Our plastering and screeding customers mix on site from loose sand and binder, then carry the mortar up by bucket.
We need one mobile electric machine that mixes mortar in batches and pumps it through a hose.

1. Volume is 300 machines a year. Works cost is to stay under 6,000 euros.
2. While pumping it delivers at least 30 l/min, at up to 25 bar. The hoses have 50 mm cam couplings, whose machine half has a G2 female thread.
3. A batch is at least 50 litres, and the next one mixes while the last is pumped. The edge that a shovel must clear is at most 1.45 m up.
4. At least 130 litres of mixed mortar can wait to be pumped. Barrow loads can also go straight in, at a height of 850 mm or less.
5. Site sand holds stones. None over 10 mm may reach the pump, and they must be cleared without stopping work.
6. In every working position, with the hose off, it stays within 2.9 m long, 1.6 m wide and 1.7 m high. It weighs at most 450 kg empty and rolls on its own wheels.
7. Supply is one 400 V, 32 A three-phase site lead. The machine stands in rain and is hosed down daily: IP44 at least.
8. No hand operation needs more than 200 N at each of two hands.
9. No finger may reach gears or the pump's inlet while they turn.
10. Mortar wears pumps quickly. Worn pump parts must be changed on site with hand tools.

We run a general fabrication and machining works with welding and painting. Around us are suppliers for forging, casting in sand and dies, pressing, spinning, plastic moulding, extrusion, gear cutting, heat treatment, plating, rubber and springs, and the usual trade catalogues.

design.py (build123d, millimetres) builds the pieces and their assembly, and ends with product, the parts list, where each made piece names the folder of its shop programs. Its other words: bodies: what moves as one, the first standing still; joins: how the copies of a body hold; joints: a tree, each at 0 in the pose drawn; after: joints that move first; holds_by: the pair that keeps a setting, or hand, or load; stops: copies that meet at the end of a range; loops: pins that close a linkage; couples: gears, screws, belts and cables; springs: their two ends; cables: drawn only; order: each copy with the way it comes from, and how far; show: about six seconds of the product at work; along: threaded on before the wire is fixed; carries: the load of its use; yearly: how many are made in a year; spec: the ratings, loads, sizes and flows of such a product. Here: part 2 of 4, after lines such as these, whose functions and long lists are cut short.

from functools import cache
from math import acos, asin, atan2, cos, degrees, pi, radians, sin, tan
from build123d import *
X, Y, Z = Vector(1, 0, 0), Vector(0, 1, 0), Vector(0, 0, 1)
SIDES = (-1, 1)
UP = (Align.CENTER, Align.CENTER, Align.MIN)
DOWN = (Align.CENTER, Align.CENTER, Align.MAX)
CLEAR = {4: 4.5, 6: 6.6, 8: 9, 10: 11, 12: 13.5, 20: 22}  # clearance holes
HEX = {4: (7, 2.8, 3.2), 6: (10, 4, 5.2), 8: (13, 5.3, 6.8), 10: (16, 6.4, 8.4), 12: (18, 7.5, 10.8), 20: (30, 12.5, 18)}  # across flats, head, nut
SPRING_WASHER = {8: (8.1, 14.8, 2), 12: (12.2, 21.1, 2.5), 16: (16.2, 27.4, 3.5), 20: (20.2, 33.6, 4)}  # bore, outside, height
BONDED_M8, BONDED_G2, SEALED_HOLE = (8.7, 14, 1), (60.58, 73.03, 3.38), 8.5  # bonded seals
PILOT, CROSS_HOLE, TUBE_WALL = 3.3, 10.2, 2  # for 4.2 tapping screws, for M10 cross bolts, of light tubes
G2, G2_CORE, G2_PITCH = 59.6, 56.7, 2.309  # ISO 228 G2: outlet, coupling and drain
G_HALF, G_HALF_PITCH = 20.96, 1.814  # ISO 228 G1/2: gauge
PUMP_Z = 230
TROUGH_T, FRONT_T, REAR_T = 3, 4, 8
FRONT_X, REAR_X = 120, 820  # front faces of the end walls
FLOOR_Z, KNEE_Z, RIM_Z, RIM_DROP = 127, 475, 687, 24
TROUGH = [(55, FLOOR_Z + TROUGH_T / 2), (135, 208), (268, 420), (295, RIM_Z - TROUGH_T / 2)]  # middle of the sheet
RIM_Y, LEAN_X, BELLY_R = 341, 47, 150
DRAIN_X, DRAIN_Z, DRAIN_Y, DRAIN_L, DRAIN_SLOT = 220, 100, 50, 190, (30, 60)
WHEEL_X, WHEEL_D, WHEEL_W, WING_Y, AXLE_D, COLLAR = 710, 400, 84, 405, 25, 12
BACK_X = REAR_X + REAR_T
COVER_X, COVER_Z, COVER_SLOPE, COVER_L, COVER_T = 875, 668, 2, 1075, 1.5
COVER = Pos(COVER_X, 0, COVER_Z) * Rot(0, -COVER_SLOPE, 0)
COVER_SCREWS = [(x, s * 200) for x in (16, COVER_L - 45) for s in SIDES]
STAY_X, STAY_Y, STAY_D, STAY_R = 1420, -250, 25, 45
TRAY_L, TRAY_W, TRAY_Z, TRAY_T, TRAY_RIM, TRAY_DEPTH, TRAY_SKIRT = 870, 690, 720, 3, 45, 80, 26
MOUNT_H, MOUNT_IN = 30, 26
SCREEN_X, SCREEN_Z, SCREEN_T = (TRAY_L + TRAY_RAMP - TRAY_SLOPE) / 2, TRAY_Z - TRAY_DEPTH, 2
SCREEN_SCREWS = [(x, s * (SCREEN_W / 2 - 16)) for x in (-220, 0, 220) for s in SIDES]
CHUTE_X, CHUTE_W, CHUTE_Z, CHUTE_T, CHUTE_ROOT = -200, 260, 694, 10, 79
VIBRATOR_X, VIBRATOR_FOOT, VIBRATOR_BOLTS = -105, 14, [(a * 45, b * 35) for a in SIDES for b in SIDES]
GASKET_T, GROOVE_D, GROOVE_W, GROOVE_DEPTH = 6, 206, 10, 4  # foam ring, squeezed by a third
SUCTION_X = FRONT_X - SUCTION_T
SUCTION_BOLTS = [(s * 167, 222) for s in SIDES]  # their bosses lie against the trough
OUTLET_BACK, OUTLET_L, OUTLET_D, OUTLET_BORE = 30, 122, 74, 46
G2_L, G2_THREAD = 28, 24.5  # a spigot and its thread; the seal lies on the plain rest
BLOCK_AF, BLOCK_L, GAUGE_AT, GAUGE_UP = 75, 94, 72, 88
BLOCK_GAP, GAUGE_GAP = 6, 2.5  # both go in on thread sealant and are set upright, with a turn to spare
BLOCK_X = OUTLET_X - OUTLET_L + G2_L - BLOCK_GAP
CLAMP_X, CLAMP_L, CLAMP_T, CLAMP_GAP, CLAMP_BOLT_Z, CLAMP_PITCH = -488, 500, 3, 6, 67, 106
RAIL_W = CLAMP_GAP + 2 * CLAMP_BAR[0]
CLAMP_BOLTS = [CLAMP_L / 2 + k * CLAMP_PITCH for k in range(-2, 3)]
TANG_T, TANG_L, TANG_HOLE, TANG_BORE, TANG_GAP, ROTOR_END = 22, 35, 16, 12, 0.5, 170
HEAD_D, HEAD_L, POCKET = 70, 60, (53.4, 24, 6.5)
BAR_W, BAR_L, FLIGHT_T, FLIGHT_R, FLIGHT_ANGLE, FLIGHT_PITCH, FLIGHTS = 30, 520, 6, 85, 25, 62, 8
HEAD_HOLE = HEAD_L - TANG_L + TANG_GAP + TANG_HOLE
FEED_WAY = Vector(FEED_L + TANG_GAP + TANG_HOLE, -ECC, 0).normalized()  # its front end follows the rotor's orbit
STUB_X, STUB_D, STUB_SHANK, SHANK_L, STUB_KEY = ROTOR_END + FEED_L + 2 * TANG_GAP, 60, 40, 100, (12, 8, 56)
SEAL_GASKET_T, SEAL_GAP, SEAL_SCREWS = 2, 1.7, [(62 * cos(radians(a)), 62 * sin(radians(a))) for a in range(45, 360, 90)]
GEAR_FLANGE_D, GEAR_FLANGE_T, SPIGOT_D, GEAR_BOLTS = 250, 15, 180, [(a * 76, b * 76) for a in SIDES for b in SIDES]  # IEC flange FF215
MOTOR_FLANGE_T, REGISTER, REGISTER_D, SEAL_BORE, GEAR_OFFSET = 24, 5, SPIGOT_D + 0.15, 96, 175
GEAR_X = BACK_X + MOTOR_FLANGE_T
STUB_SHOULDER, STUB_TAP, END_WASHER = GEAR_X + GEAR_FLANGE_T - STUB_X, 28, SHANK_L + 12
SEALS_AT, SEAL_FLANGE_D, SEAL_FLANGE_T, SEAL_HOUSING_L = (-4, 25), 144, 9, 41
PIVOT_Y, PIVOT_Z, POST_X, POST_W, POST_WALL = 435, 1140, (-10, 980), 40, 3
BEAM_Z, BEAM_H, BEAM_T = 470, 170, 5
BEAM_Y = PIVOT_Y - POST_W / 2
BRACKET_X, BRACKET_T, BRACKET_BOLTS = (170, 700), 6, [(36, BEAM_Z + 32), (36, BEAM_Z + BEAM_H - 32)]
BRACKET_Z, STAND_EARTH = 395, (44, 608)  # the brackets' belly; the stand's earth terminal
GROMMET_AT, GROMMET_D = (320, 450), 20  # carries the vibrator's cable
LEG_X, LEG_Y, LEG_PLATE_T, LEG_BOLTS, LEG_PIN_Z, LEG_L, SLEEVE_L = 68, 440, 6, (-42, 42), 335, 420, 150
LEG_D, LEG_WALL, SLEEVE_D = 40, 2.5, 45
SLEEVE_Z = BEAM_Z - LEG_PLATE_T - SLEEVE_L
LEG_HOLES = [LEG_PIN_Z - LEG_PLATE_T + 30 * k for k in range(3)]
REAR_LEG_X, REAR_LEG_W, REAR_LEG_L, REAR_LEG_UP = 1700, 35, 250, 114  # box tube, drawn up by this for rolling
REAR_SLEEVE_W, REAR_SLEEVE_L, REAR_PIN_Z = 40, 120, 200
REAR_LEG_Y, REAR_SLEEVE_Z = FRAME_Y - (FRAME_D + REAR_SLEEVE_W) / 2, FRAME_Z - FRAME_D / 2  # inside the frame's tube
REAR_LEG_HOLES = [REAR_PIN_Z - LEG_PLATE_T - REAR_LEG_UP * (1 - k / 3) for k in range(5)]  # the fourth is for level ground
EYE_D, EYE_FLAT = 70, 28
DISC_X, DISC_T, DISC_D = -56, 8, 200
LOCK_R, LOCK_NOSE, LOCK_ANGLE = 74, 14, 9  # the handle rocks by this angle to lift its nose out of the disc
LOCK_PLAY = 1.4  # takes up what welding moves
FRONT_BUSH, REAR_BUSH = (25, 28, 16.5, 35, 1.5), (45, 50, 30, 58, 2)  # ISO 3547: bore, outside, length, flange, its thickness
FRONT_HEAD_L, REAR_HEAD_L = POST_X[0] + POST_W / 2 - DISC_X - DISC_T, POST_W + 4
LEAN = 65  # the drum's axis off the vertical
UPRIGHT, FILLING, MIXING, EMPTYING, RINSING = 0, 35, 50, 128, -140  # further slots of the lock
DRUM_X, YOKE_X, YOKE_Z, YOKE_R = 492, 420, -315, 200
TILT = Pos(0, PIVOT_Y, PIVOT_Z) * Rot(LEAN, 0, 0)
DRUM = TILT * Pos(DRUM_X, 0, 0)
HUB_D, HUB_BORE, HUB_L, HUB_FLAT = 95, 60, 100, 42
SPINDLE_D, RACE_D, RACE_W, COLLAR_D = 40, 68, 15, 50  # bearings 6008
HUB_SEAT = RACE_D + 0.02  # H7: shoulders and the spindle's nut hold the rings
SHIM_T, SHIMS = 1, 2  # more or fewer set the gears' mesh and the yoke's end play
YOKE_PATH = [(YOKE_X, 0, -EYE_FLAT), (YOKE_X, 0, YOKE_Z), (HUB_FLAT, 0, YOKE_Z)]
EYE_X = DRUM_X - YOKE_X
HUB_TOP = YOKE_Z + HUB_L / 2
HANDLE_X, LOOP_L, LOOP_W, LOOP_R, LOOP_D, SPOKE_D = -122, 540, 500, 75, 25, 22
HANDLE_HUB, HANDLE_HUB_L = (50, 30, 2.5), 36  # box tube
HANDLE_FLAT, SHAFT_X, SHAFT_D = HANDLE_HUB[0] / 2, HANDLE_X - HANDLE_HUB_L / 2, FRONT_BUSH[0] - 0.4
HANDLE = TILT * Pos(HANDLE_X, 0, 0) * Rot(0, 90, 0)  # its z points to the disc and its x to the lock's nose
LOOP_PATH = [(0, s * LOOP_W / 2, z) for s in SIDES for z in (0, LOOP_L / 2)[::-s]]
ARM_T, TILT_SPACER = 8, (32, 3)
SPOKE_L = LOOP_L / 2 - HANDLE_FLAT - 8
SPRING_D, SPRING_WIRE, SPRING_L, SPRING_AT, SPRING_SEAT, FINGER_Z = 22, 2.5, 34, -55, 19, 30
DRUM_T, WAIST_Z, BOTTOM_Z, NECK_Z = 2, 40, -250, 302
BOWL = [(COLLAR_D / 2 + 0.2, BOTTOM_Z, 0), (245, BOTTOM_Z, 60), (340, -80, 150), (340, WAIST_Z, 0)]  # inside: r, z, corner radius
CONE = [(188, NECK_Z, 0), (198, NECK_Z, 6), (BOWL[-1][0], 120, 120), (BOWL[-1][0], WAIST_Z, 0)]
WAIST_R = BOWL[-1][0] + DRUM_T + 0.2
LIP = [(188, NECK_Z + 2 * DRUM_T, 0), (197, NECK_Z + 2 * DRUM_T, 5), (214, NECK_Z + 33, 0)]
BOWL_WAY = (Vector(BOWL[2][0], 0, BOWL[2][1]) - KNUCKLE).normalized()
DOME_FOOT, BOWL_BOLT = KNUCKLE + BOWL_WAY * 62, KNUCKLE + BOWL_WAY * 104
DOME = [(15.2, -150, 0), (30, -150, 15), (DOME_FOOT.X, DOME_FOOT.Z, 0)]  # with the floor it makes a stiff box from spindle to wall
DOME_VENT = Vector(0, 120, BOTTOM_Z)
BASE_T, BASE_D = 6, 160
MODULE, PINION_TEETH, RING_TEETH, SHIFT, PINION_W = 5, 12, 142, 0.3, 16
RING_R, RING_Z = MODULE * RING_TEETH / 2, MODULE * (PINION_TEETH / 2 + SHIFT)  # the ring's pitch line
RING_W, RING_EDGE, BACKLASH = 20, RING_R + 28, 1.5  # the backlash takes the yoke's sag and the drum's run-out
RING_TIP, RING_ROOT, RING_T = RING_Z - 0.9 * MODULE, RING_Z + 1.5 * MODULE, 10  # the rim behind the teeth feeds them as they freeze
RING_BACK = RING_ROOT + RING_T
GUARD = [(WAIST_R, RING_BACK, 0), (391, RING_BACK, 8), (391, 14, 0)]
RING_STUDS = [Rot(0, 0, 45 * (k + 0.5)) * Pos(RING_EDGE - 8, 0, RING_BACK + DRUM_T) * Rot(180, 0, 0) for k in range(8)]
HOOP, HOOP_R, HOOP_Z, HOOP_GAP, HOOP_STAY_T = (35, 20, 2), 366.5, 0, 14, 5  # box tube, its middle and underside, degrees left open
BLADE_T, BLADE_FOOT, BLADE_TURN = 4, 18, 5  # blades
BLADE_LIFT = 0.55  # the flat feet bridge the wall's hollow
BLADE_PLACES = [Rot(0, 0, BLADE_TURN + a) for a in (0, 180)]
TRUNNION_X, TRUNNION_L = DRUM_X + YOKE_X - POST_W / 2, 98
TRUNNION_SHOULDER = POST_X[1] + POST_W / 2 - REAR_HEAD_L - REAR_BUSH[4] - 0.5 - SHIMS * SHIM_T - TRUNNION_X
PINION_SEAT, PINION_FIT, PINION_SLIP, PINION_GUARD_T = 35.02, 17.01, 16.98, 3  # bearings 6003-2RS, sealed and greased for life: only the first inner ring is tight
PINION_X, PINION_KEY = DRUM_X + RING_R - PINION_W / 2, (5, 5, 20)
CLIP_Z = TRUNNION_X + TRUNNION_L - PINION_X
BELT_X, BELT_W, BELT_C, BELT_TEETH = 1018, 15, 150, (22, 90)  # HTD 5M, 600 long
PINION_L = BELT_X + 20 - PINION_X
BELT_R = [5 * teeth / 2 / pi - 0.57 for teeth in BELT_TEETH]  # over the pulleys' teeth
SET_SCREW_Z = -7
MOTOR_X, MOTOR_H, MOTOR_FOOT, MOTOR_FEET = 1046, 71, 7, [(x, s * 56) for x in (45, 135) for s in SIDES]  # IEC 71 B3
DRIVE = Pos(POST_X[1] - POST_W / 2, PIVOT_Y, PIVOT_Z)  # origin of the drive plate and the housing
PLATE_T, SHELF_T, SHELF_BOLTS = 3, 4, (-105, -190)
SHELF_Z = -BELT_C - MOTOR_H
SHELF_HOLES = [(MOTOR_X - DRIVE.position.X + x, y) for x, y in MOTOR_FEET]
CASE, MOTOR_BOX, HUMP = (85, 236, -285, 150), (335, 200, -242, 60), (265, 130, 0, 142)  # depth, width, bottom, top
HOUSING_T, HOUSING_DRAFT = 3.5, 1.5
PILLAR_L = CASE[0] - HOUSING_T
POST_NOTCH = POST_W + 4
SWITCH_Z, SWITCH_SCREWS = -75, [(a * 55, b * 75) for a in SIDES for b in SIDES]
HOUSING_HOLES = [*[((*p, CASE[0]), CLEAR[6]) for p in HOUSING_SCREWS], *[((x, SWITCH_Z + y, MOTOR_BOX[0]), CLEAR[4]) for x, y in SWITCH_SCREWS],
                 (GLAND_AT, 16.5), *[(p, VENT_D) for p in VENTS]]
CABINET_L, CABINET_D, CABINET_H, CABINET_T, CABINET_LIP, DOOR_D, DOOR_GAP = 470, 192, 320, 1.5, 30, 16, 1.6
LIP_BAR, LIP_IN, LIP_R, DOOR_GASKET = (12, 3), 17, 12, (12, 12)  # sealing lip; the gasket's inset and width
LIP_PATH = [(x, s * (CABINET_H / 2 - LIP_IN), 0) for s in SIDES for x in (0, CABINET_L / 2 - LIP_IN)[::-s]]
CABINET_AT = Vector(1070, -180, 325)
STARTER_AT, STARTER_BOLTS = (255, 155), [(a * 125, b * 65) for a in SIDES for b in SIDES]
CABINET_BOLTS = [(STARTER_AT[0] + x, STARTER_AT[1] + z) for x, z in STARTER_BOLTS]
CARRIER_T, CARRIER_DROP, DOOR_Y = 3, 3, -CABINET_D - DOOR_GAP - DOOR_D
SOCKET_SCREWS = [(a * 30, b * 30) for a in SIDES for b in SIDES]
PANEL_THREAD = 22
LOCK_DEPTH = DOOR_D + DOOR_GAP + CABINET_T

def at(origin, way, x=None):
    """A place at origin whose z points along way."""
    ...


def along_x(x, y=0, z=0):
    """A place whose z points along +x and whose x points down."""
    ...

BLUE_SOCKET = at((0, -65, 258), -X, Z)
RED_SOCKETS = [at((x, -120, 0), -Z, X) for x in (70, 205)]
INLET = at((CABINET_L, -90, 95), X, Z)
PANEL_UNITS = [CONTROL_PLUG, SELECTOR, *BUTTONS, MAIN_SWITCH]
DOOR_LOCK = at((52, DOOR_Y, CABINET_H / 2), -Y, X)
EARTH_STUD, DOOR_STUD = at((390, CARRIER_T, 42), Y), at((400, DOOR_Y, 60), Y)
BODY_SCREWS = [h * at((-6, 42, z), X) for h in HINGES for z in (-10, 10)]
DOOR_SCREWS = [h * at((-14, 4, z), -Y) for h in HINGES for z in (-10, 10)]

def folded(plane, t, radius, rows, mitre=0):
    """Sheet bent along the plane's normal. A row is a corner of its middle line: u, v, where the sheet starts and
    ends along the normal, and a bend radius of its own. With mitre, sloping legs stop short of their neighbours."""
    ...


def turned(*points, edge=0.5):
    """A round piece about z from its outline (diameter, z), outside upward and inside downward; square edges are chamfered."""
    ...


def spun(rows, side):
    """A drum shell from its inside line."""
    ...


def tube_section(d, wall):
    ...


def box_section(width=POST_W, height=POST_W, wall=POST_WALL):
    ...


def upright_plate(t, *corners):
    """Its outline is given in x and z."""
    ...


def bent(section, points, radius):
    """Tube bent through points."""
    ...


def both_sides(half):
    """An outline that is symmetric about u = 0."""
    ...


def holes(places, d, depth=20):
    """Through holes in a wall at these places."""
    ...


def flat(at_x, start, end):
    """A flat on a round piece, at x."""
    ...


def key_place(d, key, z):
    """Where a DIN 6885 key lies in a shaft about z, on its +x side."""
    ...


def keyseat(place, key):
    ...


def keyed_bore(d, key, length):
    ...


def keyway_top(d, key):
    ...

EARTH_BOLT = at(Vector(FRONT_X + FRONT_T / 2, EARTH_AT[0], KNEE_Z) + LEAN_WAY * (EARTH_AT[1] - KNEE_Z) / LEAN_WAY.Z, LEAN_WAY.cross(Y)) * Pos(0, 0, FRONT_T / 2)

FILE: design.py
def make_bracket():
    """A rib from the trough's rim to below its belly, with a flange for the beam."""
    y, low, high, top = BEAM_Y - BRACKET_T / 2, BEAM_Z, BEAM_Z + BEAM_H, RIM_Z - TROUGH_T - 0.1
    with BuildSketch() as trough:
        Polygon(*both_sides(TROUGH), align=None)
        fillet(trough.vertices().group_by(Axis.Y)[2], BELLY_R + TROUGH_T / 2)
        offset(amount=TROUGH_T / 2 + 0.1)
    belly = [(296, BRACKET_Z), (y - 14, BRACKET_Z), (y - 14, low)]
    with BuildPart() as bracket:
        add(folded(Plane.XY, BRACKET_T, 9, [(0, y - 40, low, high), (0, y, low, high), (62, y, low, high)]))
        with BuildSketch(Plane.YZ) as outline:
            Polygon((200, 365), (240, 340), *belly, (y - 40, low), (y - 40, high), (330, high + 12), (330, top), (306, top), (280, top - 26), align=None)
            fillet(outline.vertices().sort_by_distance(belly[1])[0], 45)
            add(trough.sketch, mode=Mode.SUBTRACT)
        extrude(amount=BRACKET_T / 2, both=True)
        holes([at((x, y, z), Y) for x, z in BRACKET_BOLTS], CLEAR[12])
        holes([along_x(0, *GROMMET_AT)], GROMMET_D)
    return bracket.part


def make_cable_lug():
    """Stands out beside an end wall of the hopper, and carries the gauge's cable."""
    with BuildPart() as lug:
        with Locations((0, 47)):
            Box(36, 120, BRACKET_T)
        holes([(0, 0)], GROMMET_D)
    return lug.part


def make_leg_plate():
    with BuildPart() as plate:
        with BuildSketch():
            RectangleRounded(110, 56, 10)
        extrude(amount=LEG_PLATE_T)
        holes([(x, 0) for x in LEG_BOLTS], CLEAR[8])
        holes([(0, 0)], 12)  # vent
    return plate.part


def make_leg_sleeve():
    with BuildPart() as sleeve:
        extrude(tube_section(SLEEVE_D, TUBE_WALL), SLEEVE_L)
        holes([at((0, 0, LEG_PIN_Z - SLEEVE_Z), Y)], CROSS_HOLE, 30)
    return sleeve.part


def make_leg():
    with BuildPart() as leg:
        extrude(tube_section(LEG_D, LEG_WALL), LEG_L)
        holes([at((0, 0, z), Y) for z in LEG_HOLES], CROSS_HOLE, 30)
    return leg.part


def make_rear_leg_sleeve():
    with BuildPart() as sleeve:
        extrude(box_section(REAR_SLEEVE_W, REAR_SLEEVE_W, TUBE_WALL), REAR_SLEEVE_L)
        holes([at((0, 0, REAR_PIN_Z - REAR_SLEEVE_Z), Y)], CROSS_HOLE, 30)
    return sleeve.part


def make_rear_leg():
    """Let down before the pump comes off, so that the machine can't tip back."""
    with BuildPart() as rear_leg:
        extrude(box_section(REAR_LEG_W, REAR_LEG_W, TUBE_WALL), REAR_LEG_L)
        holes([at((0, 0, z), Y) for z in REAR_LEG_HOLES], CROSS_HOLE, 30)
    return rear_leg.part


def eye(bore, length):
    with BuildPart() as ring:
        add(turned((bore, 0), (EYE_D, 0), (EYE_D, length), (bore, length)))
        flat(EYE_FLAT, 0, length)
    return ring.part


def make_front_head():
    return eye(FRONT_BUSH[1], FRONT_HEAD_L)


def make_rear_head():
    return eye(REAR_BUSH[1], REAR_HEAD_L)


def make_index_disc():
    """The lock arm's nose drops into its slots."""
    angles = [a - 90 for a in (UPRIGHT, FILLING, MIXING, LEAN, EMPTYING, RINSING)]
    with BuildPart() as disc:
        with BuildSketch() as outline:
            Circle(DISC_D / 2)
            with Locations((-8, DISC_D / 2)):
                SlotOverall(112, 44, rotation=90, mode=Mode.SUBTRACT)
            fillet(outline.vertices().sort_by(Axis.Y)[-2:], 15)
            Circle(FRONT_BUSH[1] / 2, mode=Mode.SUBTRACT)
            with Locations(*[Rot(0, 0, a) * Pos(LOCK_R + 3, 0) for a in angles]):
                SlotOverall(LOCK_NOSE + 16, ARM_T + LOCK_PLAY, mode=Mode.SUBTRACT)
        extrude(amount=DISC_T)
    return disc.part


# ---- Yoke and handle


def make_yoke_arm():
    return bent(box_section(), YOKE_PATH, YOKE_R)


def make_yoke_hub(stock=0):
    seat, upper = HUB_SEAT - stock, HUB_L - RACE_W
    with BuildPart() as hub:
        add(turned((seat, 0), (HUB_D, 0), (HUB_D, HUB_L), (seat, HUB_L), (seat, upper), (HUB_BORE, upper), (HUB_BORE, RACE_W), (seat, RACE_W)))
        for s in SIDES:
            flat(s * HUB_FLAT, 0, HUB_L)
    return hub.part


def make_yoke_eye():
    with BuildPart() as ring:
        add(eye(FRONT_BUSH[0], POST_W))
        holes([at((0, 0, POST_W / 2), Y)], CROSS_HOLE, EYE_D)
    return ring.part


def make_trunnion(stock=0):
    shoulder, end, seat, journal = TRUNNION_SHOULDER, TRUNNION_L, PINION_SEAT - stock, REAR_BUSH[0] - 0.6
    with BuildPart() as trunnion:
        add(turned((seat, 0), (EYE_D, 0), (EYE_D, shoulder), (journal, shoulder), (journal, end),
                   (seat, end), (seat, end - 10), (28, end - 10), (28, 10), (seat, 10)))
        flat(EYE_FLAT, 0, shoulder)
    return trunnion.part


def make_pinion_guard():
    """Boxes in the pinion, and carries both ends of the ring guard."""
    start, end, side = WAIST_R + 5, YOKE_X + POST_W / 2, 44
    with BuildPart() as guard:
        add(folded(Plane.YZ, PINION_GUARD_T, 4, both_sides([(side, GUARD[-1][1] - 4, start, end), (side, -side, start, end)])))
        with Locations((HOOP_R + HOOP[0] / 2, 0, HOOP_Z)):
            Box(80, 100, 30, align=(Align.MAX, Align.CENTER, Align.MIN), mode=Mode.SUBTRACT)
        with Locations((YOKE_X, 0, -side)):
            Box(POST_W + 0.2, POST_W + 0.2, 10, mode=Mode.SUBTRACT)
    return guard.part


def make_ring_guard():
    """Stands still in the gear guard's open side, and shuts it to 7 mm. The loaded drum's sag opens one side to about 11 mm, so a rim and a skirt are still needed against fingers."""
    with BuildPart() as guard:
        with BuildSketch(Plane.XZ), Locations((HOOP_R, 0)):
            add(box_section(*HOOP))
        revolve(axis=Axis.Z, revolution_arc=360 - HOOP_GAP)
    return guard.part


def make_guard_stay():
    inner, outer, arm = HOOP_R - 12, HOOP_R + 13, YOKE_X - POST_W / 2
    return upright_plate(HOOP_STAY_T, (inner, HOOP_Z), (inner, -25), (outer, -75), (arm, -75), (arm, -40), (outer, -25), (outer, HOOP_Z))


def make_tilt_shaft():
    end, fit = EYE_X + POST_W / 2 - SHAFT_X, FRONT_BUSH[0] - 0.1
    with BuildPart() as shaft:
        add(turned((0, 0), (SHAFT_D, 0), (SHAFT_D, end - POST_W - 2), (fit, end - POST_W), (fit, end), (0, end)))
        holes([at((0, 0, x - SHAFT_X), Y) for x in (HANDLE_X, EYE_X)], CROSS_HOLE)
    return shaft.part


SPACER_X = POST_X[0] + POST_W / 2 + FRONT_BUSH[4]


def make_tilt_spacer():
    with BuildPart() as spacer:
        extrude(tube_section(*TILT_SPACER), EYE_X - POST_W / 2 - SPACER_X - 0.5)
    return spacer.part


def make_handle_hub():
    """Rocks on the cross pin that turns the tilt shaft."""
    with BuildPart() as hub:
        extrude(box_section(*HANDLE_HUB), HANDLE_HUB_L / 2, both=True)
        holes([at((0, 0, 0), Y)], CROSS_HOLE)
    return hub.part


def make_handle_bow():
    return bent(tube_section(LOOP_D, TUBE_WALL), LOOP_PATH, LOOP_R)


def make_spoke():
    with BuildPart() as spoke:
        extrude(tube_section(SPOKE_D, TUBE_WALL), SPOKE_L)
        holes([at((0, 0, LOOP_L / 2 - HANDLE_FLAT), Y)], LOOP_D)  # saddle on the bow
    return spoke.part


def make_lock_arm():
    """Its shoulder lies on the index disc, and its nose stands in a slot."""
    disc, inner, outer = DISC_X - HANDLE_X, LOCK_R - LOCK_NOSE / 2, LOCK_R + LOCK_NOSE / 2
    return upright_plate(ARM_T, (HANDLE_FLAT, SPOKE_D / 2), (outer + 14, SPOKE_D / 2), (outer, 40), (outer, disc + DISC_T), (inner, disc + DISC_T),
                         (inner, disc), (inner - 18, disc), (HANDLE_FLAT, HANDLE_HUB_L / 2))

def spring_seat(seat, tip):
    """A ledge with a finger that stands in the lock spring, from its outer end inward."""
    return [(SPRING_AT + x, z) for x, z in ((-15, seat), (-ARM_T / 2, seat), (-ARM_T / 2, tip), (ARM_T / 2, tip), (ARM_T / 2, seat), (15, seat))]


def make_spring_lug():
    ledge = spring_seat(SPRING_SEAT, FINGER_Z)
    return upright_plate(ARM_T, (-HANDLE_FLAT, SPOKE_D / 2), (-HANDLE_FLAT, SPRING_SEAT), *ledge[-2::-1], (ledge[0][0], SPOKE_D / 2))


def make_spring_arm():
    """Its finger meets the spring lug's, and ends the handle's rocking."""
    seat, angle = SPRING_SEAT + SPRING_L, radians(LOCK_ANGLE)
    ledge = spring_seat(seat, FINGER_Z * cos(angle) + (ARM_T / 2 - SPRING_AT) * sin(angle))
    return upright_plate(ARM_T, *ledge, (-SHAFT_D / 2, seat - 25), (-SHAFT_D / 2, seat + 9), (ledge[0][0], seat + 9))


def make_lock_spring():
    with BuildPart() as spring:
        extrude(tube_section(SPRING_D, SPRING_WIRE), SPRING_L)
    return spring.part


# ---- Drum

CONE_WAY = (Vector(CONE[1][0], 0, CONE[1][1]) - Vector(CONE[2][0], 0, CONE[2][1])).normalized()
CONE_OUT, BOWL_OUT = Y.cross(CONE_WAY), Y.cross(BOWL_WAY)
CONE_BOLT = Vector(CONE[2][0], 0, CONE[2][1]) + CONE_WAY * 105  # on the inside of the shell
BLADE_BOLTS = [[p * at(point, way) for p in BLADE_PLACES] for point, way in ((BOWL_BOLT, BOWL_OUT), (CONE_BOLT, CONE_OUT))]


def make_drum_bowl():
    with BuildPart() as bowl:
        add(spun(BOWL, Side.RIGHT))
        holes(BLADE_BOLTS[0], SEALED_HOLE)
        holes([DOME_VENT], 5)
    return bowl.part


def make_drum_dome():
    return spun(DOME, Side.LEFT)


def make_drum_cone():
    with BuildPart() as cone:
        add(spun(CONE, Side.LEFT))
        holes(BLADE_BOLTS[1], SEALED_HOLE)
    return cone.part


def make_gear_guard():
    with BuildPart() as guard:
        add(spun(GUARD, Side.LEFT))
        holes(RING_STUDS, 6, 3)
    return guard.part

def make_drum_lip():
    return spun(LIP, Side.RIGHT)


def ring_casting():
    """A crown wheel with rack teeth, drafted from its back."""
    draft, flank, inner, outer = 2 * tan(radians(1.5)), tan(radians(20)), 2 * RING_R - RING_W, 2 * RING_R + RING_W
    half = lambda z: (pi * MODULE / 2 + BACKLASH) / 2 + (RING_Z - z) * flank
    with BuildPart() as gap:
        with BuildSketch(Plane.YZ.offset(RING_R)) as section:
            Polygon(*both_sides([(half(z), z) for z in (RING_TIP - 1, RING_ROOT)]), align=None)
            fillet(section.vertices().group_by(Axis.Y)[-1], 0.38 * MODULE)
        extrude(amount=RING_W / 2 + 1, both=True)
    with BuildPart() as ring:
        add(turned((inner + draft * (RING_BACK - RING_TIP), RING_TIP), (outer - draft * (RING_ROOT - RING_TIP), RING_TIP), (outer, RING_ROOT),
                   (2 * RING_EDGE - draft * (RING_BACK - RING_ROOT), RING_ROOT), (2 * RING_EDGE, RING_BACK), (inner, RING_BACK), edge=0))
        with PolarLocations(0, RING_TEETH):
            add(gap.part, mode=Mode.SUBTRACT)
    return ring.part


def make_ring_gear():
    with BuildPart() as ring:
        add(ring_casting())
        holes(RING_STUDS, 7)
    return ring.part


def make_drum_base():
    with BuildPart() as base:
        Cylinder(BASE_D / 2, BASE_T, align=UP)
        Hole(COLLAR_D / 2 + 0.15)
    return base.part


def make_spindle():
    fit, seat, collar, top = SPINDLE_D - 0.02, HUB_TOP - HUB_L + 3, HUB_TOP + SHIMS * SHIM_T, DOME[0][1]
    end = seat - 38
    return turned((0, end), (17, end), (20, end + 1.5), (20, seat), (fit, seat), (fit, collar), (COLLAR_D, collar), (COLLAR_D, BOTTOM_Z + 2),
                  (SPINDLE_D, BOTTOM_Z + 7), (SPINDLE_D, top), (30, top), (30, top + 6), (0, top + 6))


def make_spacer():
    return turned((SPINDLE_D + 0.5, 0), (48, 0), (48, HUB_L - 2 * RACE_W), (SPINDLE_D + 0.5, HUB_L - 2 * RACE_W))


def make_blade():
    low, high = (bolt - out * (BLADE_T / 2 + BLADE_LIFT) for bolt, out in ((BOWL_BOLT, BOWL_OUT), (CONE_BOLT, CONE_OUT)))
    toe, heel, top, tip = low - BOWL_WAY * 18, low + BOWL_WAY * 28, high - CONE_WAY * 28, high + CONE_WAY * 18
    way = (top - heel).normalized()
    rows = [*[(p, BLADE_FOOT) for p in (toe, heel, heel + way * 20)], (heel + way * 70, 70), (top - way * 70, 70),
            *[(p, BLADE_FOOT) for p in (top - way * 20, top, tip)]]
    middle, reach = (heel + top) / 2, (top - heel).length / 2 - 70
    with BuildPart() as blade:
        add(folded(Plane.XZ, BLADE_T, 6, [(p.X, p.Z, -w, w) for p, w in rows]))
        wing = [(0, 0, -reach, reach), (80, 0, -reach, reach), (125, 90, 30 - reach, reach - 30)]  # lifts the mix
        add(folded(Plane(middle, x_dir=Y, z_dir=way), BLADE_T, 6, wing))
        with BuildSketch(Plane(middle, x_dir=way, z_dir=way.cross(Y))), GridLocations(1, 70, 1, 2):
            SlotOverall(130, 26)
        extrude(amount=BLADE_T, both=True, mode=Mode.SUBTRACT)
        holes([at(BOWL_BOLT, BOWL_OUT), at(CONE_BOLT, CONE_OUT)], CLEAR[8], 6)
    return blade.part


# ---- Mixer drive

PINION_KEY_AT = key_place(17, PINION_KEY, BELT_X + BELT_W / 2 - 2 - PINION_X)


def pinion_blank(stock=0):
    tip, seat = MODULE * (PINION_TEETH + 2 + 2 * SHIFT), TRUNNION_X - PINION_X
    fit, slip = PINION_FIT + stock, PINION_SLIP + stock
    return turned((0, 0), (tip, 0), (tip, PINION_W), (22, PINION_W), (22, seat), (fit, seat), (fit, seat + 10), (slip, seat + 11), (slip, PINION_L), (0, PINION_L))


def make_pinion_shaft():
    pitch, pressure = MODULE * PINION_TEETH / 2, radians(20)
    base, root, tip = pitch * cos(pressure), pitch - (1.25 - SHIFT) * MODULE, pitch + (1.1 + SHIFT) * MODULE
    involute = lambda a: tan(a) - a
    half = lambda r: (pi / 2 - 2 * SHIFT * tan(pressure)) / PINION_TEETH - involute(pressure) + involute(acos(min(base / r, 1)))
    flank = [Vector(r * cos(half(r)), r * sin(half(r))) for r in [root, *(base + (tip - base) * k / 5 for k in range(6))]]
    with BuildSketch() as gap:
        with BuildLine():
            Spline(flank)
            Polyline(flank[-1], (tip + 2, flank[-1].Y), (tip + 2, 0))
            mirror(about=Plane.XZ)
            RadiusArc(flank[0], (flank[0].X, -flank[0].Y), root)
        make_face()
        fillet(gap.vertices().sort_by(Axis.X)[:2], 0.3 * MODULE)
    with BuildPart() as shaft:
        add(pinion_blank())
        with BuildSketch(), PolarLocations(0, PINION_TEETH, 180 / PINION_TEETH):
            add(gap.sketch)
        extrude(amount=PINION_W, mode=Mode.SUBTRACT)
        add(turned((16.2, CLIP_Z), (20, CLIP_Z), (20, CLIP_Z + 1.1), (16.2, CLIP_Z + 1.1), edge=0), mode=Mode.SUBTRACT)  # DIN 471 groove
        keyseat(PINION_KEY_AT, PINION_KEY)
    return shaft.part


def make_drive_plate():
    _, width, low, high = CASE
    with BuildPart() as plate:
        with BuildSketch():
            with Locations((0, (low + high) / 2)):
                RectangleRounded(width, high - low, 32)
            Circle(EYE_D / 2 + 1, mode=Mode.SUBTRACT)
        extrude(amount=-PLATE_T)
        holes([(0, z) for z in SHELF_BOLTS], CLEAR[8])
    return plate.part


def make_pillar():
    return turned((0, 0), (14, 0), (14, PILLAR_L), (6, PILLAR_L), (6, PILLAR_L - 14), (5, PILLAR_L - 14), (5, PILLAR_L - 18), (0, PILLAR_L - 19.5))


def make_motor_shelf():
    x, z = POST_W + SHELF_T / 2, SHELF_Z - SHELF_T / 2
    with BuildPart() as shelf:
        add(folded(Plane.XZ, SHELF_T, 5, [(x, SHELF_BOLTS[0] + 16, -20, 20), (x, z + 30, -70, 70), (x, z, -70, 70), (SHELF_HOLES[-1][0] + 18, z, -70, 70)]))
        holes([(u, y, z) for u, y in SHELF_HOLES], CLEAR[6], 5)
        with BuildSketch(Plane.YZ.offset(x)), Locations(*[(0, v) for v in SHELF_BOLTS]):  # slots to tension the belt
            SlotOverall(15, CLEAR[8], rotation=90)
        extrude(amount=SHELF_T, both=True, mode=Mode.SUBTRACT)
    return shelf.part


def housing_body(inset):
    """Belt case, motor box and top ridge, drafted from the open side."""
    lobes = []
    for (depth, width, low, high), radius in ((CASE, 32), (MOTOR_BOX, 22), (HUMP, 45)):
        with BuildPart() as lobe:
            with BuildSketch(), Locations((0, (low + high) / 2)):
                RectangleRounded(width - 2 * inset, high - low - 2 * inset, radius - inset)
            extrude(amount=depth - inset, taper=HOUSING_DRAFT)
            fillet(lobe.faces().sort_by(Axis.Z)[-1].edges(), 9 - inset)
        lobes.append(lobe.part)
    with BuildPart() as body:
        add(lobes)
        fillet([e for e in body.edges() if e.is_interior], 3 + inset)
    return body.part


def make_drive_housing():
    """The motor's fan draws in at the far end, and blows out at both steps."""
    with BuildPart() as housing:
        add(housing_body(0))
        add(housing_body(HOUSING_T), mode=Mode.SUBTRACT)
        with Locations((0, CASE[2])):
            Box(POST_NOTCH, 20, POST_W + 2, align=UP, mode=Mode.SUBTRACT)
        for d in {d for _, d in HOUSING_HOLES}:
            holes([place for place, size in HOUSING_HOLES if size == d], d, 5)
    return housing.part


# ---- Control cabinet

def make_cabinet_carrier():
    t, start, tab = CARRIER_T / 2, BACK_X - CABINET_AT.X, STAY_X - CABINET_AT.X
    rows = [(t, 250, start, CABINET_L - 50), (t, 25, start, CABINET_L - 50), (t, 8, tab - 35, tab + 35), (t, -t - CARRIER_DROP, tab - 35, tab + 35),
            (STAY_Y - CABINET_AT.Y - 22, -t - CARRIER_DROP, tab - 35, tab + 35)]
    with BuildPart() as carrier:
        add(folded(Plane.YZ, CARRIER_T, 3, rows))
        holes([at((x, 0, z), Y) for x, z in CABINET_BOLTS], CLEAR[8])
        holes([EARTH_STUD], CLEAR[6])
    return carrier.part


def make_cabinet():
    """Back and sides."""
    t = CABINET_T / 2
    side = [(t, CABINET_T - CABINET_D), (t, -t)]
    rows = [*side, *[(CABINET_L - x, y) for x, y in side[::-1]]]
    with BuildPart() as cabinet:
        add(folded(Plane.XY, CABINET_T, CABINET_T, [(x, y, CABINET_T, CABINET_H - CABINET_T) for x, y in rows]))
        holes([at((x, 0, z), Y) for x, z in CABINET_BOLTS], CLEAR[8], 3)
        holes([EARTH_STUD], CLEAR[6])
        socket_holes([BLUE_SOCKET, INLET])
        holes(BODY_SCREWS, PILOT, 3)
        holes(PANEL_UNITS, PANEL_THREAD + 0.5, 3)
    return cabinet.part


def socket_holes(places):
    holes(places, 48, 3)
    holes([s * Pos(p) for s in places for p in SOCKET_SCREWS], PILOT, 3)


def make_cabinet_top():
    with BuildPart() as top:
        with BuildSketch() as outline:
            Rectangle(CABINET_L, CABINET_D - CABINET_T, align=(Align.MIN, Align.MAX))
            fillet(outline.vertices().group_by(Axis.Y)[-1], 2 * CABINET_T)
        extrude(amount=CABINET_T)
    return top.part


def door_frame(y, inset, width, depth):
    with BuildPart() as frame:
        with BuildSketch(Plane.XZ.offset(-y)), Locations((CABINET_L / 2, CABINET_H / 2)):
            Rectangle(CABINET_L - 2 * inset, CABINET_H - 2 * inset)
            RectangleRounded(CABINET_L - 2 * (inset + width), CABINET_H - 2 * (inset + width), 3, mode=Mode.SUBTRACT)
        extrude(amount=-depth)
    return frame.part


def make_cabinet_front():
    return door_frame(-CABINET_D, 0, CABINET_LIP, CABINET_T)


def make_cabinet_lip():
    with BuildSketch() as bar:
        Rectangle(*LIP_BAR)
    return bent(bar.sketch, LIP_PATH, LIP_R)


def make_door_gasket():
    """The cabinet's lip squeezes it by a third."""
    return door_frame(DOOR_Y + CABINET_T, *DOOR_GASKET, GASKET_T)


def make_cabinet_floor():
    with BuildPart() as floor:
        add(make_cabinet_top())
        socket_holes(RED_SOCKETS)
    return floor.part


def make_door():
    t, gap, back, edge = CABINET_T / 2, 2 * CABINET_T + 0.5, DOOR_Y + CABINET_T / 2, DOOR_Y + DOOR_D
    with BuildPart() as door:
        for plane, width, length in ((Plane.YZ, CABINET_H, CABINET_L), (Plane.YX, CABINET_L, -CABINET_H)):
            ends = sorted(length / 2 + s * (abs(length) / 2 - gap) for s in SIDES)
            add(folded(plane, CABINET_T, CABINET_T, [(y, v, *ends) for y, v in ((edge, t), (back, t), (back, width - t), (edge, width - t))]))
        holes([DOOR_LOCK], PANEL_THREAD + 0.5, 3)
        holes(DOOR_SCREWS, PILOT, 3)
        holes([DOOR_STUD], 6, 3)
    return door.part


# ---- Bought parts

def hexagon(across, height, bore=0):
    with BuildPart() as part:
        with BuildSketch():
            RegularPolygon(across / 2, 6, major_radius=False)
        extrude(amount=height)
        if bore:
            Hole(bore / 2)
    return part.part


@cache
def make_bolt(d, length):
    with BuildPart() as bolt:
        add(hexagon(*HEX[d][:2]))
        Cylinder(d / 2, length, align=DOWN)
    return bolt.part


@cache
def make_screw(d, length, head, height):
    return turned((0, -length), (d, -length), (d, 0), (head, 0), (head, height / 2), (0.7 * head, height), (0, height), edge=0)


@cache
def make_nut(d):
    """With a nylon ring that locks it."""
    across, _, height = HEX[d]
    with BuildPart() as nut:
        add(hexagon(across, height))
        Cylinder(0.45 * across, height + max(0.3 * d, 1.8), align=UP)
        Hole(d / 2)
    return nut.part


@cache
def make_ring(bore, d, height):
    return turned((bore, 0), (d, 0), (d, height), (bore, height), edge=0)


def make_outer_race():
    return turned((50.6, 0), (RACE_D, 0), (RACE_D, RACE_W), (50.6, RACE_W), (50.6, 11.05), (61.1, 11.05), (61.1, 3.95), (50.6, 3.95), edge=0)


def make_inner_race():
    return turned((SPINDLE_D, 0), (50.5, 0), (50.5, 4), (61, 4), (61, 11), (50.5, 11), (50.5, RACE_W), (SPINDLE_D, RACE_W), edge=0)


def make_circlip(bore, d, t, gap):
    with BuildPart() as clip:
        add(make_ring(bore, d, t))
        Box(d, gap, 2 * t, align=(Align.MIN, Align.CENTER, Align.CENTER), mode=Mode.SUBTRACT)
    return clip.part


def make_key(key):
    with BuildPart() as part:
        with BuildSketch():
            SlotOverall(key[2], key[0])
        extrude(amount=key[1])
    return part.part


def make_dome_nut():
    with BuildPart() as nut:
        add(hexagon(24, 12.8))
        Cylinder(11.4, 20.6, align=UP)
        with Locations((0, 0, 20.6)):
            Sphere(11.4)
        Cylinder(8, 19.2, align=UP, mode=Mode.SUBTRACT)
    return nut.part


def make_ring_nut():
    with BuildPart() as nut:
        Cylinder(10, 8.5, align=UP)
        with Locations(at((0, 0, 19), Y)):
            Torus(13, 3.5)
        Cylinder(4, 19, align=UP, mode=Mode.SUBTRACT)
    return nut.part


def make_mount():
    return turned((0, -20), (8, -20), (8, 0), (30, 0), (30, MOUNT_H), (8, MOUNT_H), (8, MOUNT_H + 20), (0, MOUNT_H + 20))


def make_grommet():
    t, d = BRACKET_T / 2, GROMMET_D
    half = [(d, t), (d + 3, t), (d + 3, t + 3), (11, t + 3)]
    return turned(*[(u, -z) for u, z in half[::-1]], *half, edge=0)


def make_bumper():
    return turned((0, -16), (8, -16), (8, 0), (40, 0), (40, 26), (0, 26), edge=1)


def make_tyre():
    w, r = WHEEL_W / 2, WHEEL_D / 2
    with BuildPart() as tyre:
        with BuildSketch(Plane.XZ) as section:
            Polygon((158, -w + 4), (r, -w), (r, w), (158, w - 4), align=None)
            fillet(section.vertices().sort_by(Axis.X)[-2:], 16)
            with Locations(*[(r, z) for z in (-14, 0, 14)]):
                Rectangle(6, 4, mode=Mode.SUBTRACT)
        revolve(axis=Axis.Z)
    return tyre.part


def make_wheel_disc():
    w = WHEEL_W / 2
    side = [(AXLE_D, w), (46, w), (46, 16), (170, 20), (186, 24), (206, 10), (262, 10), (278, 26), (296, 28), (304, w - 2), (316, w - 2)]
    with BuildPart() as disc:
        add(turned(*[(d, -z) for d, z in side], *side[::-1], edge=0))
        holes([(118, 0)], 20)
    return disc.part


def make_drain_cap():
    with BuildPart() as cap:
        add(turned((G2, 0), (76, 0), (76, 26), (60, 30), (0, 30), (0, 20), (G2, 20), edge=1))
        with Locations((0, 0, 14)):
            Box(20, 90, 14, align=UP)
        Cylinder(G2 / 2, 20, align=UP, mode=Mode.SUBTRACT)
    return cap.part


def make_coupling():
    with BuildPart() as coupling:
        add(turned((G2, 0), (72, 0), (72, 26), (66, 30), (66, 50), (74, 54), (74, 100), (64, 100), (64, 58), (OUTLET_BORE, 58), (OUTLET_BORE, G2_L), (G2, G2_L), edge=1))
        for s in SIDES:  # cam levers, folded shut
            with Locations((0, s * 39, 78)):
                Box(20, 12, 22)
            with Locations((0, s * 41, 44)):
                Box(12, 7, 70)
    return coupling.part


def make_gauge():
    with BuildPart() as gauge:
        add(turned((0, -12), (G_HALF, -12), (G_HALF, 6), (14, 6), (14, GAUGE_UP), (0, GAUGE_UP)))
        with Locations((0, 0, GAUGE_GAP)):
            add(hexagon(27, 25))
        with Locations(at((-60, 0, GAUGE_UP), X)):  # deep enough for the contact
            Cylinder(45, 80, align=UP)
    return gauge.part


def make_gauge_guard():
    with BuildPart() as guard:
        with Locations(at((0, 0, GAUGE_UP), X)):
            add(turned((0, -65), (104, -65), (104, 27), (68, 27), (68, 20), (90, 20), (90, -60), (0, -60), edge=2))
            with PolarLocations(52, 12, 15):
                Box(6, 12, 44)
        Cylinder(7, GAUGE_UP, align=UP, mode=Mode.SUBTRACT)
    return guard.part

def make_vibrator():
    with BuildPart() as vibrator:
        Box(116, 100, VIBRATOR_FOOT, align=DOWN)
        Box(60, 90, 60, align=DOWN)
        with Locations(at((0, 0, -92), Y)):
            half = [(0, 135), (76, 135), (88, 128), (88, 72), (106, 72), (106, 58), (98, 58)]
            add(turned(*[(d, -z) for d, z in half], *half[::-1], edge=0))
        with Locations((62, 0, -92)):
            Box(40, 60, 56)
        holes(VIBRATOR_BOLTS, CLEAR[8])
    return vibrator.part


def finned(d, start, end, fins):
    """A motor's ribbed body and fan cowl, about z."""
    with BuildPart() as body:
        with BuildSketch(Plane.XY.offset(start)):
            Circle(0.43 * d)
            with PolarLocations(0.45 * d, fins):
                Rectangle(0.08 * d, 0.025 * d)
        extrude(amount=0.7 * (end - start))
        add(turned((0, start + 0.7 * (end - start)), (d, start + 0.7 * (end - start)), (d, end - 12), (d - 24, end), (0, end), edge=0))
    return body.part


def make_gearmotor():
    """Parallel shafts: the motor stands above the hollow shaft."""
    t = GEAR_FLANGE_T
    with BuildPart() as motor:
        add(turned((130, -4), (SPIGOT_D, -4), (SPIGOT_D, 0), (GEAR_FLANGE_D, 0), (GEAR_FLANGE_D, t), (165, t), (165, 65), (0, 65), (0, t), (130, t)))
        with BuildSketch(Plane.XY.offset(65)), Locations((-GEAR_OFFSET / 2, 0)):
            SlotCenterToCenter(GEAR_OFFSET, 230)
        extrude(amount=125)
        with Locations((-GEAR_OFFSET, 0)):
            add(finned(260, 190, 600, 20))
        with Locations((-GEAR_OFFSET - 145, 0, 300)):
            Box(70, 120, 120)
        holes([(0, 0)], 66, 190)
        holes(GEAR_BOLTS, CLEAR[12], t)
    return motor.part


def make_hollow_shaft():
    with BuildPart() as shaft:
        Cylinder(32.95, 177, align=UP)
        keyed_bore(STUB_SHANK, STUB_KEY, END_WASHER - 8)
        with Locations((0, 0, 177)):
            CounterBoreHole(CLEAR[12] / 2, STUB_SHANK / 2, 177 - END_WASHER)
    return shaft.part


def make_bush(bore, d, length, flange, t):
    return turned((bore, 0), (flange, 0), (flange, t), (d, t), (d, length), (bore, length), edge=0)


def make_handle_pin():
    return turned((0, -44), (8, -44), (8, -30), (10, -30), (10, 0), (18, 0), (18, 4), (0, 4), edge=0)


def make_shaft_seal():
    return turned((64, 0), (80, 0), (80, 8), (75, 8), (75, 2.5), (66, 2.5), (66, 7.5), (63, 7.5), (STUB_D, 5.5), edge=0)

def make_grease_nipple():
    with BuildPart() as nipple:
        add(hexagon(11, 3))
        add(turned((0, -5.5), (10, -5.5), (10, 3), (4.5, 6), (6.5, 8), (4, 10.5), (0, 10.5), edge=0))
    return nipple.part


def make_mixer_motor():
    with BuildPart() as motor:
        add(turned((14.1, 0), (60, 0), (120, 12), (120, 22), (0, 22), (0, 20), (14.1, 20), edge=0))
        add(finned(138, 22, 210, 16))
        with Locations((MOTOR_H - MOTOR_FOOT / 2, 0, 90)):
            Box(MOTOR_FOOT, 134, 112)
        with Locations((-82, 0, 70)):
            Box(50, 80, 90)
        holes([at((MOTOR_H - 4, y, x), X) for x, y in MOTOR_FEET], 7, 4)
    return motor.part


MOTOR_KEY_AT = key_place(14, PINION_KEY, -15)


def make_motor_shaft():
    with BuildPart() as shaft:
        add(turned((0, -30), (14, -30), (14, 19.9), (0, 19.9)))
        add(MOTOR_KEY_AT * make_key(PINION_KEY))
    return shaft.part


def pulley(radius, bore, hub):
    """The belt runs from z = 0. The key drives; a set screw, square to it, bears on the shaft. Teeth left off"""
    with BuildPart() as wheel:
        add(turned((0, -11), (hub, -11), (hub, -2), (2 * radius + 8, -2), (2 * radius + 8, -0.5), (2 * radius, -0.5), (2 * radius, BELT_W + 0.5),
                   (2 * radius + 8, BELT_W + 0.5), (2 * radius + 8, BELT_W + 2), (0, BELT_W + 2), edge=0))
        add(Pos(0, 0, -11) * keyed_void(bore), mode=Mode.SUBTRACT)
        with Locations(at((0, 0, SET_SCREW_Z), Y)):
            Cylinder(2.5, hub, align=UP, mode=Mode.SUBTRACT)
    return wheel.part


def keyed_void(bore):
    with BuildPart() as void:
        Cylinder(bore / 2, 40, align=UP)
        Box(keyway_top(bore, PINION_KEY), PINION_KEY[0], 40, align=(Align.MIN, Align.CENTER, Align.MIN))
    return void.part


def make_motor_pulley():
    return pulley(BELT_R[0], 14, 30)


def make_pinion_pulley():
    return pulley(BELT_R[1], 17, 36)


def make_belt():
    """The large pulley is at the origin and the small one at +x."""
    slope = asin((BELT_R[1] - BELT_R[0]) / BELT_C)
    with BuildPart() as belt:
        with BuildSketch():
            for grow, mode in ((1.8, Mode.ADD), (0, Mode.SUBTRACT)):
                small, large = (r + grow for r in BELT_R)
                with BuildLine():
                    a, b = Vector(sin(slope), cos(slope)) * large, Vector(BELT_C, 0) + Vector(sin(slope), cos(slope)) * small
                    Line(a, b)
                    ThreePointArc(b, (BELT_C + small, 0), (b.X, -b.Y))
                    Line((b.X, -b.Y), (a.X, -a.Y))
                    ThreePointArc((a.X, -a.Y), (-large, 0), a)
                make_face(mode=mode)
        extrude(amount=BELT_W)
    return belt.part


def make_mixer_switch():
    with BuildPart() as switch:
        with BuildSketch():
            RectangleRounded(130, 170, 8)
        extrude(amount=4)
        with BuildSketch():
            RectangleRounded(96, 170, 8)
        extrude(amount=40)
        with Locations((0, 25, 40), (0, 60, 40)):
            Cylinder(12, 8)
        holes(SWITCH_SCREWS, 4.6)
    return switch.part


def make_gland():
    with BuildPart() as gland:
        add(turned((0, -8), (16, -8), (16, 0), (15, 0), (15, 5.5), (21, 7), (21, 20), (15, 25), (0, 25), edge=0))
        add(hexagon(19, 3.5))
        Hole(4.5)
    return gland.part


@cache
def make_socket(d, height):
    """Flanged panel socket with its lid held open."""
    with BuildPart() as socket:
        with BuildSketch():
            RectangleRounded(75, 75, 7)
        extrude(amount=4)
        add(turned((0, -25), (46, -25), (46, 2), (d, 2), (d, height), (d - 14, height), (d - 14, 10), (0, 10), edge=1))
        with Locations((d / 2 + 2, 0, height - 8)):
            Box(8, 44, 44, align=UP)
        holes(SOCKET_SCREWS, 4.6)
    return socket.part


@cache
def make_plug(d, height, length):
    return turned((0, 10), (d - 14, 10), (d - 14, height + 2), (d - 6, height + 2), (d - 14, length - 24), (26, length - 18), (22, length), (0, length), edge=1)


@cache
def make_panel_unit(d, height, depth=35):
    """Lamp, button or selector for a 22 mm hole."""
    return turned((0, -depth), (PANEL_THREAD, -depth), (PANEL_THREAD, 0), (d, 0), (d, height / 2), (0.7 * d, height / 2), (0.7 * d, height), (0, height), edge=0.8)


def make_control_plug():
    with BuildPart() as plug:
        add(make_panel_unit(30, 20))
        with Locations((-12, 0, 32)):
            Box(54, 26, 26)
    return plug.part


def make_main_switch():
    with BuildPart() as switch:
        Box(64, 64, 6, align=UP)
        Cylinder(PANEL_THREAD / 2, 60, align=DOWN)
        holes([(0, 0, 6)], 8.1, 12)
    return switch.part


def make_switch_knob():
    with BuildPart() as knob:
        add(turned((0, -5.9), (8, -5.9), (8, 6.1), (48, 6.1), (48, 14), (0, 14)))
        with Locations((0, 0, 14)):
            Box(48, 12, 18, align=UP)
    return knob.part


def make_starter():
    """Breakers, contactors and control transformer on their plate, whose back is z = 0."""
    with BuildPart() as starter:
        Box(290, 170, 2, align=UP)
        with GridLocations(52, 1, 4, 1):
            Box(45, 150, 95, align=UP)
        holes(STARTER_BOLTS, CLEAR[8])
    return starter.part


def make_sieve_switch():
    """Stops the pump when the sieve is lifted; its two nuts set the gap of 4 mm."""
    return turned((0, -30), (12, -30), (12, MOUNT_H - 4), (0, MOUNT_H - 4))


def make_hinge_body():
    with BuildPart() as leaf:
        with Locations((-4.5, 29, 0)):
            Box(3, 46, 36)
        with Locations((0, 0, -13.5), (0, 0, 13.5)):
            Cylinder(5, 9)
        with Locations((-3, 5, -13.5), (-3, 5, 13.5)):
            Box(6, 10, 9)
        Cylinder(2, 36)
        holes([at((-6, 42, z), X) for z in (-10, 10)], 4.6)
    return leaf.part


def make_hinge_leaf():
    with BuildPart() as leaf:
        with Locations((-14, 2.5, 0)):
            Box(14, 3, 36)
        with Locations((-5, 2.5, 0)):
            Box(10, 3, 17.8)
        Cylinder(5, 17.8)
        Hole(2.05)
        holes([at((-14, 4, z), Y) for z in (-10, 10)], 4.6)
    return leaf.part


def make_lock_body():
    return turned((12.1, 0.1 - LOCK_DEPTH), (PANEL_THREAD, 0.1 - LOCK_DEPTH), (PANEL_THREAD, 0), (28, 0), (28, 5), (16.2, 5), (16.2, 1), (12.1, 1))


def make_lock_insert():
    with BuildPart() as insert:
        add(turned((0, -LOCK_DEPTH), (12, -LOCK_DEPTH), (12, 1.1), (16, 1.1), (16, 4), (0, 4), edge=0))
        with Locations((0, 0, 4)):
            Box(12, 3, 4, align=UP)
        with Locations((0, 0, -LOCK_DEPTH)):
            Box(8, 8, 2.8, align=DOWN)
        holes([(0, 0, -LOCK_DEPTH)], 6, 10)
    return insert.part


def make_lock_tongue():
    with BuildPart() as tongue:
        with BuildSketch(Plane.XY.offset(-LOCK_DEPTH)):
            with Locations((-10, 0)):
                SlotOverall(42, 18)
            Rectangle(8.1, 8.1, mode=Mode.SUBTRACT)
        extrude(amount=-3)
        for s in SIDES:  # ramps that draw the door in
            with BuildSketch(Plane.YZ.offset(-15)):
                Polygon((s * 2, -LOCK_DEPTH), (s * 9, -LOCK_DEPTH), (s * 9, -LOCK_DEPTH - 2.5), align=None)
            extrude(amount=20, dir=-X, mode=Mode.SUBTRACT)
    return tongue.part


if __name__ == "__main__":
    def behind(place, grip):
        """The place of a nut, grip behind a screw's head."""
        return place * Pos(0, 0, -grip) * Rot(180, 0, 0)

    def pump(x, y=0, z=0):
        """A place on the pump's axis, z to the rear and x to the far side."""
        return at((x, y, PUMP_Z + z), X, Y)

    def outlet(x, y=0):
        """A place on the pump's axis, z to the front and x up."""
        return at((x, y, PUMP_Z), -X, Z)

    def pivot(x):
        return along_x(x, PIVOT_Y, PIVOT_Z)

    def yoke(x):
        return TILT * along_x(x)

    tapper, button6, button8 = make_screw(4.2, 13, 8, 3.5), make_screw(6, 16, 10.5, 3.3), make_screw(8, 20, 14, 4.4)
    locked = {d: (make_ring(*size), Pos(0, 0, size[2])) for d, size in SPRING_WASHER.items()}  # a spring washer, and the step over it
    tray, axles = Pos(0, 0, TRAY_Z), [at((WHEEL_X, s * WING_Y, WHEEL_D / 2), Y * s, X) for s in SIDES]
    drain, block = at((DRAIN_X, DRAIN_Y, DRAIN_Z), -Y, Z), outlet(BLOCK_X) * Rot(0, 0, -90)
    gauge = block * at((0, BLOCK_AF / 2, GAUGE_AT), Y, Z)
    feed = at((STUB_X - TANG_GAP, 0, PUMP_Z), FEED_WAY, Z.cross(FEED_WAY)) * Pos(0, 0, TANG_L - HEAD_L - BAR_L)
    head_bolts = [feed * at((HEAD_D / 2, 0, z), X) for z in (-HEAD_HOLE, BAR_L + HEAD_HOLE)]
    stub, seals, motor_flange, gearmotor = pump(STUB_X), *[along_x(x, 0, PUMP_Z) for x in (REAR_X - SEAL_GAP, BACK_X, GEAR_X)]
    stub_screw = stub * Pos(0, 0, STUB_SHOULDER + END_WASHER)
    drive = DRIVE * at((0, 0, 0), X, Y)
    motor = along_x(MOTOR_X, PIVOT_Y, PIVOT_Z - BELT_C)
    motor_pulley, pinion_pulley = motor * Pos(0, 0, BELT_X + BELT_W - MOTOR_X) * Rot(180, 0, 0), yoke(BELT_X)
    clamp_bolts = [at((CLAMP_X + x, -RAIL_W / 2, PUMP_Z + CLAMP_BOLT_Z), -Y) for x in CLAMP_BOLTS]
    beam_bolts = [at((x + u, BEAM_Y - BRACKET_T, z), -Y) for x in BRACKET_X for u, z in BRACKET_BOLTS]
    leg_bolts = [at((LEG_X + x, LEG_Y, BEAM_Z - LEG_PLATE_T), -Z) for x in LEG_BOLTS]
    leg_pin, eye_bolt = at((LEG_X, LEG_Y - SLEEVE_D / 2, LEG_PIN_Z), -Y), TILT * at((EYE_X, EYE_D / 2, 0), Y)
    height_bolts = [(leg_pin, SLEEVE_D), (at((REAR_LEG_X, REAR_LEG_Y - REAR_SLEEVE_W / 2, REAR_PIN_Z), -Y), REAR_SLEEVE_W)]
    screen_screws = [Pos(SCREEN_X + x, y, SCREEN_Z + SCREEN_T) for x, y in SCREEN_SCREWS]
    vibrator_screws = [Pos(VIBRATOR_X + x, y, CHUTE_Z + CHUTE_T) for x, y in VIBRATOR_BOLTS]
    suction_bolts, gear_bolts = [at((SUCTION_X, y, z), -X) for y, z in SUCTION_BOLTS], [gearmotor * Pos(x, y, GEAR_FLANGE_T) for x, y in GEAR_BOLTS]
    seal_screws, handle_pin = [behind(seals * Pos(p), SEAL_FLANGE_T) for p in SEAL_SCREWS], HANDLE * at((0, HANDLE_HUB[1] / 2, 0), Y)
    earth_bolts = [(EARTH_BOLT, FRONT_T), (at((STAND_EARTH[0], BEAM_Y, STAND_EARTH[1]), -Y), BEAM_T)]
    cover_screws = [COVER * Pos(x, y, COVER_T) for x, y in COVER_SCREWS]
    blade_screws = [DRUM * p * Pos(0, 0, DRUM_T) for row in BLADE_BOLTS for p in row]
    shelf_bolts = [DRIVE * at((-PLATE_T, 0, z), -X) for z in SHELF_BOLTS]
